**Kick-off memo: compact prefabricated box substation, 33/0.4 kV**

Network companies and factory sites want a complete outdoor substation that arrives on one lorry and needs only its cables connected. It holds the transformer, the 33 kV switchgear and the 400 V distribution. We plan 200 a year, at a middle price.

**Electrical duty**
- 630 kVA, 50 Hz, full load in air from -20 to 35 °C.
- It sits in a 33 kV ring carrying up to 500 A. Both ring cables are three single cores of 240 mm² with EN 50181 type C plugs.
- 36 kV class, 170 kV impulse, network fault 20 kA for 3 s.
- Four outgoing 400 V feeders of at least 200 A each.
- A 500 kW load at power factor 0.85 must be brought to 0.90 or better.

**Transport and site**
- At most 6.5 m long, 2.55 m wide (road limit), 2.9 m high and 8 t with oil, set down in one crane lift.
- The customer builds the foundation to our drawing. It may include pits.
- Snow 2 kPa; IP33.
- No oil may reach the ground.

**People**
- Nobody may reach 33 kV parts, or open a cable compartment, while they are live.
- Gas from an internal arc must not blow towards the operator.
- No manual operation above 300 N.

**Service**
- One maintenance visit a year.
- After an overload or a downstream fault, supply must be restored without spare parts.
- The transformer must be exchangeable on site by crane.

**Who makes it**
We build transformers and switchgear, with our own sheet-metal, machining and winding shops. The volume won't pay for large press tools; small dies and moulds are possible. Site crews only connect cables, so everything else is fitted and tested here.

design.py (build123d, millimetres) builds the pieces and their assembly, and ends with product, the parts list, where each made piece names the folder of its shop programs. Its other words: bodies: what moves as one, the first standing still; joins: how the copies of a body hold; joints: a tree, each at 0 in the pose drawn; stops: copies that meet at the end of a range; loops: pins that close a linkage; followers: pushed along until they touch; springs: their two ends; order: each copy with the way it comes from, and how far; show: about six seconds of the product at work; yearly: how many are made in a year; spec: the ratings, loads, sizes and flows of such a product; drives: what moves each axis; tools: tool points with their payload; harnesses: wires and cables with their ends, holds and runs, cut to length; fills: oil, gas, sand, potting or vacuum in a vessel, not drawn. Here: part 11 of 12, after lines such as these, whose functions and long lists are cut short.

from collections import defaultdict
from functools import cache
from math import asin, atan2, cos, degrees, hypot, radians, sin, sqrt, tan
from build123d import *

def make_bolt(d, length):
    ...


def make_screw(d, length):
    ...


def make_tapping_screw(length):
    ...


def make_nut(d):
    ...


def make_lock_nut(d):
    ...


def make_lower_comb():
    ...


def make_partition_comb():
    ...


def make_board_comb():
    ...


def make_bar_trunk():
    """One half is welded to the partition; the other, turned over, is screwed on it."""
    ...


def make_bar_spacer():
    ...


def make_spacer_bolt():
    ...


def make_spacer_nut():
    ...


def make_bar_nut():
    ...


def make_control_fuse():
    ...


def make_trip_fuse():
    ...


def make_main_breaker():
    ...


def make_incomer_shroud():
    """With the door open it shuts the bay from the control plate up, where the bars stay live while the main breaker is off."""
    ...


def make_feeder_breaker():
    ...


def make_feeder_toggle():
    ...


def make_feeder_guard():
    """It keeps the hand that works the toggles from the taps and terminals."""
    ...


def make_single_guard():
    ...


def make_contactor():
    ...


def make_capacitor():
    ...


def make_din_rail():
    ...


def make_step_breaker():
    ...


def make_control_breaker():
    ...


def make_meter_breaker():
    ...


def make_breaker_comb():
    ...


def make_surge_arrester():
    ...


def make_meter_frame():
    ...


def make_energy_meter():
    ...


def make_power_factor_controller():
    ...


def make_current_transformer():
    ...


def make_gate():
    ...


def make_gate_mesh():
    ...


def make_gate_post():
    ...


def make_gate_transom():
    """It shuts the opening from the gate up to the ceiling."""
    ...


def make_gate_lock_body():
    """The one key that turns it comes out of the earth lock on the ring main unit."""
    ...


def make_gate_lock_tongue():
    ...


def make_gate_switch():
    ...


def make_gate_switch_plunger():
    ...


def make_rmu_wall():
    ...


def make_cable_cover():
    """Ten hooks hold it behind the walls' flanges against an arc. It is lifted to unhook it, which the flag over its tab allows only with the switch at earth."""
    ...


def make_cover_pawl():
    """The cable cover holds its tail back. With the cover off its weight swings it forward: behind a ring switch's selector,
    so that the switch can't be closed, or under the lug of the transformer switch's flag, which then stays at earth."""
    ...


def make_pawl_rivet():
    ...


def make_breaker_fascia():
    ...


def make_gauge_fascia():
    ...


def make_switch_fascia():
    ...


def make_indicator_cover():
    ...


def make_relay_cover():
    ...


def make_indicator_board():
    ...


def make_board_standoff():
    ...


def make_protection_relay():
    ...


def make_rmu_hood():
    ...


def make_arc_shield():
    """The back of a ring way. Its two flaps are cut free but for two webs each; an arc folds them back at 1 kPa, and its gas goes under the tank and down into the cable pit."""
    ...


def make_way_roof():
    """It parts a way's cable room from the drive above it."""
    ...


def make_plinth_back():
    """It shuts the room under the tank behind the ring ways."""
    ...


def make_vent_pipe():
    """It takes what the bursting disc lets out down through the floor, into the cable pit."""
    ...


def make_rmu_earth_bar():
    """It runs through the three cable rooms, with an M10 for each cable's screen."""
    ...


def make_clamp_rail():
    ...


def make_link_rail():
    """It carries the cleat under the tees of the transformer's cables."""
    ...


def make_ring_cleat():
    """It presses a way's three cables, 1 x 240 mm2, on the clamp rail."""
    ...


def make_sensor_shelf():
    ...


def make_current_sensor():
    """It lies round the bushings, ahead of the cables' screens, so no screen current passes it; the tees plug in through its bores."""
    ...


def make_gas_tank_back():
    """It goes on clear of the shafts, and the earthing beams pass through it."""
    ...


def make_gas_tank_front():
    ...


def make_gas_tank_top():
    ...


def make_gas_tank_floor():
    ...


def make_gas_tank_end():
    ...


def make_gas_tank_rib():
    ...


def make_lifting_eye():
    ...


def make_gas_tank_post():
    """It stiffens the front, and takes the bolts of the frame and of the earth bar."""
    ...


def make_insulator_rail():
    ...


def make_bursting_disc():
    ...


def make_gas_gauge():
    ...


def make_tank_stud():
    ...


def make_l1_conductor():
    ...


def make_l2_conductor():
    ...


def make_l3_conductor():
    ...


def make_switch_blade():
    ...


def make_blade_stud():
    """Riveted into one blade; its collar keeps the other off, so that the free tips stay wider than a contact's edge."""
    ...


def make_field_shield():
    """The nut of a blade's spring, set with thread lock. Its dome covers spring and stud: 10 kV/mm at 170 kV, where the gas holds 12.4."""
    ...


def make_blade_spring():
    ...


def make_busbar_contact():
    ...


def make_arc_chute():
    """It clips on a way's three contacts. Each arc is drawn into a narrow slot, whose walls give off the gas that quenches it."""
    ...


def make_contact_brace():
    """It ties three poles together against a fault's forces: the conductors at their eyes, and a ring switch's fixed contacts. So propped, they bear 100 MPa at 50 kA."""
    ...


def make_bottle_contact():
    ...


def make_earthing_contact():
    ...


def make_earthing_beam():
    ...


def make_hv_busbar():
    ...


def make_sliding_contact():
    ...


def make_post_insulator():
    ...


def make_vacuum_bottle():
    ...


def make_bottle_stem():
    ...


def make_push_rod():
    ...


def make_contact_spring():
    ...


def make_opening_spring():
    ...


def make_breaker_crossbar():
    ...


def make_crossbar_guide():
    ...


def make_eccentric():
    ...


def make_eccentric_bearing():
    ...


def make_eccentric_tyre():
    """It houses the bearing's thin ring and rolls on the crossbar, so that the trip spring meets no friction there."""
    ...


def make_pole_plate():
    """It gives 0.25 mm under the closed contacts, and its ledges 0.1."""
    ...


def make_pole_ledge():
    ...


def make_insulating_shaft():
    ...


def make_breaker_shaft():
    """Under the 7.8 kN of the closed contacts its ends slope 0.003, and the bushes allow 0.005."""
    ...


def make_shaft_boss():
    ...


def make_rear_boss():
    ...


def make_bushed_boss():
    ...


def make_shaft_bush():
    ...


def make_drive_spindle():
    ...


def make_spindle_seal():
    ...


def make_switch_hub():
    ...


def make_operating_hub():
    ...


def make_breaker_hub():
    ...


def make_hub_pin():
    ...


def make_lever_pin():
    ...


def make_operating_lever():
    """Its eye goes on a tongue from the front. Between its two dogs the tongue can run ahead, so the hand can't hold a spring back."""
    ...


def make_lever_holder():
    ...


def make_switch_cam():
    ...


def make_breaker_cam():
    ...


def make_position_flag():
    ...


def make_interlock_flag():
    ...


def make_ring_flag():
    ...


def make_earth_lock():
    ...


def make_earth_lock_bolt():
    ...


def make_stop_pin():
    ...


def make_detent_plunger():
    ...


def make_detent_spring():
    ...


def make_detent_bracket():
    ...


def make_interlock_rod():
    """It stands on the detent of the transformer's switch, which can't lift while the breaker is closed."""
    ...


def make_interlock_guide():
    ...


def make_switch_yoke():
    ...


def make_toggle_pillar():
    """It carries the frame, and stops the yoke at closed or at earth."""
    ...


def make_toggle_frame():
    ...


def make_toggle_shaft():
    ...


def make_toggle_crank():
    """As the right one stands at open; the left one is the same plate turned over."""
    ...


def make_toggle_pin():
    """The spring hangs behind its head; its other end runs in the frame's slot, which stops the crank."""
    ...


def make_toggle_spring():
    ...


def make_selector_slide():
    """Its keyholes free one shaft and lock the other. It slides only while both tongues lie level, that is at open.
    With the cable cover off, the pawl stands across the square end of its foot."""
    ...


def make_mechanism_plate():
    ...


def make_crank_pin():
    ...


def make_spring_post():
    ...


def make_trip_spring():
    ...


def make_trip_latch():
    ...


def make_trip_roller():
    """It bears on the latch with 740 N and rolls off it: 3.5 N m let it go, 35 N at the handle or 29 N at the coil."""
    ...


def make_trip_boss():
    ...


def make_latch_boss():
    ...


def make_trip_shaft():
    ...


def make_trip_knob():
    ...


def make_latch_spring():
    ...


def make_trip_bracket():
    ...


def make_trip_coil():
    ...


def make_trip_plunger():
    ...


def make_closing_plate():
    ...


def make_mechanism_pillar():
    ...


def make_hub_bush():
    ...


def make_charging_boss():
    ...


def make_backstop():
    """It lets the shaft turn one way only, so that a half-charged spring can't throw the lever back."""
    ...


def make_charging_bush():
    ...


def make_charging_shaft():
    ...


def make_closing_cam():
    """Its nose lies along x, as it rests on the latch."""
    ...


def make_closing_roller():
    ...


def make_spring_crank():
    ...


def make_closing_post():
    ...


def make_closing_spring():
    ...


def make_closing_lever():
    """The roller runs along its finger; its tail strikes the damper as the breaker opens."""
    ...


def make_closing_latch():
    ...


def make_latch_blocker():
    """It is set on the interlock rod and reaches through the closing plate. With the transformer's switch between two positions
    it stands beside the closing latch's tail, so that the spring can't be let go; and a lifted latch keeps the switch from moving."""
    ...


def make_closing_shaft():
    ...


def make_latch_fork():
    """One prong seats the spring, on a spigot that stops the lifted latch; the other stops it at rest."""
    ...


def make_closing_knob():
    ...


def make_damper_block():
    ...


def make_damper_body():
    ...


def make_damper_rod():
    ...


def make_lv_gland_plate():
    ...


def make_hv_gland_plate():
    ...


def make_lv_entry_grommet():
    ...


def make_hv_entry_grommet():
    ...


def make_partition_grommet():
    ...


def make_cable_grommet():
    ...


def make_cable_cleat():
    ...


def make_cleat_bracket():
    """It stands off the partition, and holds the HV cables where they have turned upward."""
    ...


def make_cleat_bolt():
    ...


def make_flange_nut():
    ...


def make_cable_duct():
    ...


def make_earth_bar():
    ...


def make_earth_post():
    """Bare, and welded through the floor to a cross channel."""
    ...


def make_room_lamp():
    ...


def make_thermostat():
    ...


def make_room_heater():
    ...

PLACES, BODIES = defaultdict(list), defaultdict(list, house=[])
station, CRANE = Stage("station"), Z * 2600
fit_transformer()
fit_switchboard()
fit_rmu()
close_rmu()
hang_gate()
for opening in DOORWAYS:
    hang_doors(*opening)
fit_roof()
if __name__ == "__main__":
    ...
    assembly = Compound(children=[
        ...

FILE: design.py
        *[place * make_lower_comb() for place in PLACES["Lower comb"]],  # Lower comb
        *[place * make_partition_comb() for place in PLACES["Partition comb"]],  # Partition comb
        *[place * make_board_comb() for place in PLACES["Board comb"]],  # Board comb
        *[place * make_bar_trunk() for place in PLACES["Bar trunk"]],  # Bar trunk
        *[place * make_bar_spacer() for place in PLACES["Bar spacer"]],  # Bar spacer
        *[place * make_spacer_bolt() for place in PLACES["Spacer bolt"]],  # Spacer bolt
        *[place * make_spacer_nut() for place in PLACES["Spacer nut"]],  # Spacer nut
        *[place * make_bar_nut() for place in PLACES["Bar nut"]],  # Bar nut
        *[place * make_control_fuse() for place in PLACES["Control fuse"]],  # Control fuse
        *[place * make_trip_fuse() for place in PLACES["Trip fuse"]],  # Trip fuse
        *[place * make_main_breaker() for place in PLACES["Main breaker"]],  # Main breaker
        *[place * make_incomer_shroud() for place in PLACES["Incomer shroud"]],  # Incomer shroud
        *[place * make_feeder_breaker() for place in PLACES["Feeder breaker"]],  # Feeder breaker
        *[place * make_feeder_toggle() for place in PLACES["Feeder toggle"]],  # Feeder toggle
        *[place * make_feeder_guard() for place in PLACES["Feeder guard"]],  # Feeder guard
        *[place * make_single_guard() for place in PLACES["Single guard"]],  # Single guard
        *[place * make_contactor() for place in PLACES["Contactor"]],  # Contactor
        *[place * make_capacitor() for place in PLACES["Capacitor"]],  # Capacitor
        *[place * make_din_rail() for place in PLACES["DIN rail"]],  # DIN rail
        *[place * make_step_breaker() for place in PLACES["Step breaker"]],  # Step breaker
        *[place * make_control_breaker() for place in PLACES["Control breaker"]],  # Control breaker
        *[place * make_meter_breaker() for place in PLACES["Meter breaker"]],  # Meter breaker
        *[place * make_breaker_comb() for place in PLACES["Breaker comb"]],  # Breaker comb
        *[place * make_surge_arrester() for place in PLACES["Surge arrester"]],  # Surge arrester
        *[place * make_meter_frame() for place in PLACES["Meter frame"]],  # Meter frame
        *[place * make_energy_meter() for place in PLACES["Energy meter"]],  # Energy meter
        *[place * make_power_factor_controller() for place in PLACES["Power factor controller"]],  # Power factor controller
        *[place * make_current_transformer() for place in PLACES["Current transformer"]],  # Current transformer
        *[place * make_gate() for place in PLACES["Gate"]],  # Gate
        *[place * make_gate_mesh() for place in PLACES["Gate mesh"]],  # Gate mesh
        *[place * make_gate_post() for place in PLACES["Gate post"]],  # Gate post
        *[place * make_gate_transom() for place in PLACES["Gate transom"]],  # Gate transom
        *[place * make_gate_lock_body() for place in PLACES["Gate lock body"]],  # Gate lock body
        *[place * make_gate_lock_tongue() for place in PLACES["Gate lock tongue"]],  # Gate lock tongue
        *[place * make_gate_switch() for place in PLACES["Gate switch"]],  # Gate switch
        *[place * make_gate_switch_plunger() for place in PLACES["Gate switch plunger"]],  # Gate switch plunger
        *[place * make_rmu_wall() for place in PLACES["RMU wall"]],  # RMU wall
        *[place * make_cable_cover() for place in PLACES["Cable cover"]],  # Cable cover
        *[place * make_cover_pawl() for place in PLACES["Cover pawl"]],  # Cover pawl
        *[place * make_pawl_rivet() for place in PLACES["Pawl rivet"]],  # Pawl rivet
        *[place * make_breaker_fascia() for place in PLACES["Breaker fascia"]],  # Breaker fascia
        *[place * make_gauge_fascia() for place in PLACES["Gauge fascia"]],  # Gauge fascia
        *[place * make_switch_fascia() for place in PLACES["Switch fascia"]],  # Switch fascia
        *[place * make_indicator_cover() for place in PLACES["Indicator cover"]],  # Indicator cover
        *[place * make_relay_cover() for place in PLACES["Relay cover"]],  # Relay cover
        *[place * make_indicator_board() for place in PLACES["Indicator board"]],  # Indicator board
        *[place * make_board_standoff() for place in PLACES["Board standoff"]],  # Board standoff
        *[place * make_protection_relay() for place in PLACES["Protection relay"]],  # Protection relay
        *[place * make_rmu_hood() for place in PLACES["RMU hood"]],  # RMU hood
        *[place * make_arc_shield() for place in PLACES["Arc shield"]],  # Arc shield
        *[place * make_way_roof() for place in PLACES["Way roof"]],  # Way roof
        *[place * make_plinth_back() for place in PLACES["Plinth back"]],  # Plinth back
        *[place * make_vent_pipe() for place in PLACES["Vent pipe"]],  # Vent pipe
        *[place * make_rmu_earth_bar() for place in PLACES["RMU earth bar"]],  # RMU earth bar
        *[place * make_clamp_rail() for place in PLACES["Clamp rail"]],  # Clamp rail
        *[place * make_link_rail() for place in PLACES["Link rail"]],  # Link rail
        *[place * make_ring_cleat() for place in PLACES["Ring cleat"]],  # Ring cleat
        *[place * make_sensor_shelf() for place in PLACES["Sensor shelf"]],  # Sensor shelf
        *[place * make_current_sensor() for place in PLACES["Current sensor"]],  # Current sensor
        *[place * make_gas_tank_back() for place in PLACES["Gas tank back"]],  # Gas tank back
        *[place * make_gas_tank_front() for place in PLACES["Gas tank front"]],  # Gas tank front
        *[place * make_gas_tank_top() for place in PLACES["Gas tank top"]],  # Gas tank top
        *[place * make_gas_tank_floor() for place in PLACES["Gas tank floor"]],  # Gas tank floor
        *[place * make_gas_tank_end() for place in PLACES["Gas tank end"]],  # Gas tank end
        *[place * make_gas_tank_rib() for place in PLACES["Gas tank rib"]],  # Gas tank rib
        *[place * make_lifting_eye() for place in PLACES["Lifting eye"]],  # Lifting eye
        *[place * make_gas_tank_post() for place in PLACES["Gas tank post"]],  # Gas tank post
        *[place * make_insulator_rail() for place in PLACES["Insulator rail"]],  # Insulator rail
        *[place * make_bursting_disc() for place in PLACES["Bursting disc"]],  # Bursting disc
        *[place * make_gas_gauge() for place in PLACES["Gas gauge"]],  # Gas gauge
        *[place * make_tank_stud() for place in PLACES["Tank stud"]],  # Tank stud
        *[place * make_l1_conductor() for place in PLACES["L1 conductor"]],  # L1 conductor
        *[place * make_l2_conductor() for place in PLACES["L2 conductor"]],  # L2 conductor
        *[place * make_l3_conductor() for place in PLACES["L3 conductor"]],  # L3 conductor
        *[place * make_switch_blade() for place in PLACES["Switch blade"]],  # Switch blade
        *[place * make_blade_stud() for place in PLACES["Blade stud"]],  # Blade stud
        *[place * make_field_shield() for place in PLACES["Field shield"]],  # Field shield
        *[place * make_blade_spring() for place in PLACES["Blade spring"]],  # Blade spring
        *[place * make_busbar_contact() for place in PLACES["Busbar contact"]],  # Busbar contact
        *[place * make_arc_chute() for place in PLACES["Arc chute"]],  # Arc chute
        *[place * make_contact_brace() for place in PLACES["Contact brace"]],  # Contact brace
        *[place * make_bottle_contact() for place in PLACES["Bottle contact"]],  # Bottle contact
        *[place * make_earthing_contact() for place in PLACES["Earthing contact"]],  # Earthing contact
        *[place * make_earthing_beam() for place in PLACES["Earthing beam"]],  # Earthing beam
        *[place * make_hv_busbar() for place in PLACES["HV busbar"]],  # HV busbar
        *[place * make_sliding_contact() for place in PLACES["Sliding contact"]],  # Sliding contact
        *[place * make_post_insulator() for place in PLACES["Post insulator"]],  # Post insulator
        *[place * make_vacuum_bottle() for place in PLACES["Vacuum bottle"]],  # Vacuum bottle
        *[place * make_bottle_stem() for place in PLACES["Bottle stem"]],  # Bottle stem
        *[place * make_push_rod() for place in PLACES["Push rod"]],  # Push rod
        *[place * make_contact_spring() for place in PLACES["Contact spring"]],  # Contact spring
        *[place * make_opening_spring() for place in PLACES["Opening spring"]],  # Opening spring
        *[place * make_breaker_crossbar() for place in PLACES["Breaker crossbar"]],  # Breaker crossbar
        *[place * make_crossbar_guide() for place in PLACES["Crossbar guide"]],  # Crossbar guide
        *[place * make_eccentric() for place in PLACES["Eccentric"]],  # Eccentric
        *[place * make_eccentric_bearing() for place in PLACES["Eccentric bearing"]],  # Eccentric bearing
        *[place * make_eccentric_tyre() for place in PLACES["Eccentric tyre"]],  # Eccentric tyre
        *[place * make_pole_plate() for place in PLACES["Pole plate"]],  # Pole plate
        *[place * make_pole_ledge() for place in PLACES["Pole ledge"]],  # Pole ledge
        *[place * make_insulating_shaft() for place in PLACES["Insulating shaft"]],  # Insulating shaft
        *[place * make_breaker_shaft() for place in PLACES["Breaker shaft"]],  # Breaker shaft
        *[place * make_shaft_boss() for place in PLACES["Shaft boss"]],  # Shaft boss
        *[place * make_rear_boss() for place in PLACES["Rear boss"]],  # Rear boss
        *[place * make_bushed_boss() for place in PLACES["Bushed boss"]],  # Bushed boss
        *[place * make_shaft_bush() for place in PLACES["Shaft bush"]],  # Shaft bush
        *[place * make_drive_spindle() for place in PLACES["Drive spindle"]],  # Drive spindle
        *[place * make_spindle_seal() for place in PLACES["Spindle seal"]],  # Spindle seal
        *[place * make_switch_hub() for place in PLACES["Switch hub"]],  # Switch hub
        *[place * make_operating_hub() for place in PLACES["Operating hub"]],  # Operating hub
        *[place * make_breaker_hub() for place in PLACES["Breaker hub"]],  # Breaker hub
        *[place * make_hub_pin() for place in PLACES["Hub pin"]],  # Hub pin
        *[place * make_lever_pin() for place in PLACES["Lever pin"]],  # Lever pin
        *[place * make_operating_lever() for place in PLACES["Operating lever"]],  # Operating lever
        *[place * make_lever_holder() for place in PLACES["Lever holder"]],  # Lever holder
        *[place * make_switch_cam() for place in PLACES["Switch cam"]],  # Switch cam
        *[place * make_breaker_cam() for place in PLACES["Breaker cam"]],  # Breaker cam
        *[place * make_position_flag() for place in PLACES["Position flag"]],  # Position flag
        *[place * make_interlock_flag() for place in PLACES["Interlock flag"]],  # Interlock flag
        *[place * make_ring_flag() for place in PLACES["Ring flag"]],  # Ring flag
        *[place * make_earth_lock() for place in PLACES["Earth lock"]],  # Earth lock
        *[place * make_earth_lock_bolt() for place in PLACES["Earth lock bolt"]],  # Earth lock bolt
        *[place * make_stop_pin() for place in PLACES["Stop pin"]],  # Stop pin
        *[place * make_detent_plunger() for place in PLACES["Detent plunger"]],  # Detent plunger
        *[place * make_detent_spring() for place in PLACES["Detent spring"]],  # Detent spring
        *[place * make_detent_bracket() for place in PLACES["Detent bracket"]],  # Detent bracket
        *[place * make_interlock_rod() for place in PLACES["Interlock rod"]],  # Interlock rod
        *[place * make_interlock_guide() for place in PLACES["Interlock guide"]],  # Interlock guide
        *[place * make_switch_yoke() for place in PLACES["Switch yoke"]],  # Switch yoke
        *[place * make_toggle_pillar() for place in PLACES["Toggle pillar"]],  # Toggle pillar
        *[place * make_toggle_frame() for place in PLACES["Toggle frame"]],  # Toggle frame
        *[place * make_toggle_shaft() for place in PLACES["Toggle shaft"]],  # Toggle shaft
        *[place * make_toggle_crank() for place in PLACES["Toggle crank"]],  # Toggle crank
        *[place * make_toggle_pin() for place in PLACES["Toggle pin"]],  # Toggle pin
        *[place * make_toggle_spring() for place in PLACES["Toggle spring"]],  # Toggle spring
        *[place * make_selector_slide() for place in PLACES["Selector slide"]],  # Selector slide
        *[place * make_mechanism_plate() for place in PLACES["Mechanism plate"]],  # Mechanism plate
        *[place * make_crank_pin() for place in PLACES["Crank pin"]],  # Crank pin
        *[place * make_spring_post() for place in PLACES["Spring post"]],  # Spring post
        *[place * make_trip_spring() for place in PLACES["Trip spring"]],  # Trip spring
        *[place * make_trip_latch() for place in PLACES["Trip latch"]],  # Trip latch
        *[place * make_trip_roller() for place in PLACES["Trip roller"]],  # Trip roller
        *[place * make_trip_boss() for place in PLACES["Trip boss"]],  # Trip boss
        *[place * make_latch_boss() for place in PLACES["Latch boss"]],  # Latch boss
        *[place * make_trip_shaft() for place in PLACES["Trip shaft"]],  # Trip shaft
        *[place * make_trip_knob() for place in PLACES["Trip knob"]],  # Trip knob
        *[place * make_latch_spring() for place in PLACES["Latch spring"]],  # Latch spring
        *[place * make_trip_bracket() for place in PLACES["Trip bracket"]],  # Trip bracket
        *[place * make_trip_coil() for place in PLACES["Trip coil"]],  # Trip coil
        *[place * make_trip_plunger() for place in PLACES["Trip plunger"]],  # Trip plunger
        *[place * make_closing_plate() for place in PLACES["Closing plate"]],  # Closing plate
        *[place * make_mechanism_pillar() for place in PLACES["Mechanism pillar"]],  # Mechanism pillar
        *[place * make_hub_bush() for place in PLACES["Hub bush"]],  # Hub bush
        *[place * make_charging_boss() for place in PLACES["Charging boss"]],  # Charging boss
        *[place * make_backstop() for place in PLACES["Backstop"]],  # Backstop
        *[place * make_charging_bush() for place in PLACES["Charging bush"]],  # Charging bush
        *[place * make_charging_shaft() for place in PLACES["Charging shaft"]],  # Charging shaft
        *[place * make_closing_cam() for place in PLACES["Closing cam"]],  # Closing cam
        *[place * make_closing_roller() for place in PLACES["Closing roller"]],  # Closing roller
        *[place * make_spring_crank() for place in PLACES["Spring crank"]],  # Spring crank
        *[place * make_closing_post() for place in PLACES["Closing post"]],  # Closing post
        *[place * make_closing_spring() for place in PLACES["Closing spring"]],  # Closing spring
        *[place * make_closing_lever() for place in PLACES["Closing lever"]],  # Closing lever
        *[place * make_closing_latch() for place in PLACES["Closing latch"]],  # Closing latch
        *[place * make_latch_blocker() for place in PLACES["Latch blocker"]],  # Latch blocker
        *[place * make_closing_shaft() for place in PLACES["Closing shaft"]],  # Closing shaft
        *[place * make_latch_fork() for place in PLACES["Latch fork"]],  # Latch fork
        *[place * make_closing_knob() for place in PLACES["Closing knob"]],  # Closing knob
        *[place * make_damper_block() for place in PLACES["Damper block"]],  # Damper block
        *[place * make_damper_body() for place in PLACES["Damper body"]],  # Damper body
        *[place * make_damper_rod() for place in PLACES["Damper rod"]],  # Damper rod
        *[place * make_lv_gland_plate() for place in PLACES["LV gland plate"]],  # LV gland plate
        *[place * make_hv_gland_plate() for place in PLACES["HV gland plate"]],  # HV gland plate
        *[place * make_lv_entry_grommet() for place in PLACES["LV entry grommet"]],  # LV entry grommet
        *[place * make_hv_entry_grommet() for place in PLACES["HV entry grommet"]],  # HV entry grommet
        *[place * make_partition_grommet() for place in PLACES["Partition grommet"]],  # Partition grommet
        *[place * make_cable_grommet() for place in PLACES["Cable grommet"]],  # Cable grommet
        *[place * make_cable_cleat() for place in PLACES["Cable cleat"]],  # Cable cleat
        *[place * make_cleat_bracket() for place in PLACES["Cleat bracket"]],  # Cleat bracket
        *[place * make_cleat_bolt() for place in PLACES["Cleat bolt"]],  # Cleat bolt
        *[place * make_flange_nut() for place in PLACES["Flange nut"]],  # Flange nut
        *[place * make_cable_duct() for place in PLACES["Cable duct"]],  # Cable duct
        *[place * make_earth_bar() for place in PLACES["Earth bar"]],  # Earth bar
        *[place * make_earth_post() for place in PLACES["Earth post"]],  # Earth post
        *[place * make_room_lamp() for place in PLACES["Room lamp"]],  # Room lamp
        *[place * make_thermostat() for place in PLACES["Thermostat"]],  # Thermostat
        *[place * make_room_heater() for place in PLACES["Room heater"]],  # Room heater
        *[place * make_bolt(8, 12) for place in PLACES["Bolt M8x12"]],  # Bolt M8x12
        *[place * make_bolt(8, 16) for place in PLACES["Bolt M8x16"]],  # Bolt M8x16
        *[place * make_bolt(8, 20) for place in PLACES["Bolt M8x20"]],  # Bolt M8x20
        *[place * make_bolt(10, 16) for place in PLACES["Bolt M10x16"]],  # Bolt M10x16
        *[place * make_bolt(10, 20) for place in PLACES["Bolt M10x20"]],  # Bolt M10x20
        *[place * make_bolt(10, 25) for place in PLACES["Bolt M10x25"]],  # Bolt M10x25
        *[place * make_bolt(10, 50) for place in PLACES["Bolt M10x50"]],  # Bolt M10x50
        *[place * make_bolt(12, 25) for place in PLACES["Bolt M12x25"]],  # Bolt M12x25
        *[place * make_bolt(12, 30) for place in PLACES["Bolt M12x30"]],  # Bolt M12x30
        *[place * make_bolt(12, 40) for place in PLACES["Bolt M12x40"]],  # Bolt M12x40

        *[place * make_bolt(16, 25) for place in PLACES["Bolt M16x25"]],  # Bolt M16x25
        *[place * make_bolt(16, 240) for place in PLACES["Bolt M16x240"]],  # Bolt M16x240
        *[place * make_nut(5) for place in PLACES["Nut M5"]],  # Nut M5
        *[place * make_nut(6) for place in PLACES["Nut M6"]],  # Nut M6
        *[place * make_nut(12) for place in PLACES["Nut M12"]],  # Nut M12
        *[place * make_nut(16) for place in PLACES["Nut M16"]],  # Nut M16
        *[place * make_lock_nut(10) for place in PLACES["Lock nut M10"]],  # Lock nut M10
        *[place * make_screw(4, 8) for place in PLACES["Screw M4x8"]],  # Screw M4x8
        *[place * make_screw(4, 40) for place in PLACES["Screw M4x40"]],  # Screw M4x40
        *[place * make_screw(5, 10) for place in PLACES["Screw M5x10"]],  # Screw M5x10
        *[place * make_screw(6, 10) for place in PLACES["Screw M6x10"]],  # Screw M6x10
        *[place * make_screw(6, 16) for place in PLACES["Screw M6x16"]],  # Screw M6x16
        *[place * make_tapping_screw(9.5) for place in PLACES["Tapping screw 4.8x9.5"]],  # Tapping screw 4.8x9.5
        *[place * make_tapping_screw(16) for place in PLACES["Tapping screw 4.8x16"]],  # Tapping screw 4.8x16
        *[place * make_tapping_screw(32) for place in PLACES["Tapping screw 4.8x32"]],  # Tapping screw 4.8x32
    ])

product = {
    "name": "Prefabricated box substation 630 kVA 33/0.4 kV",
    "yearly": 200,
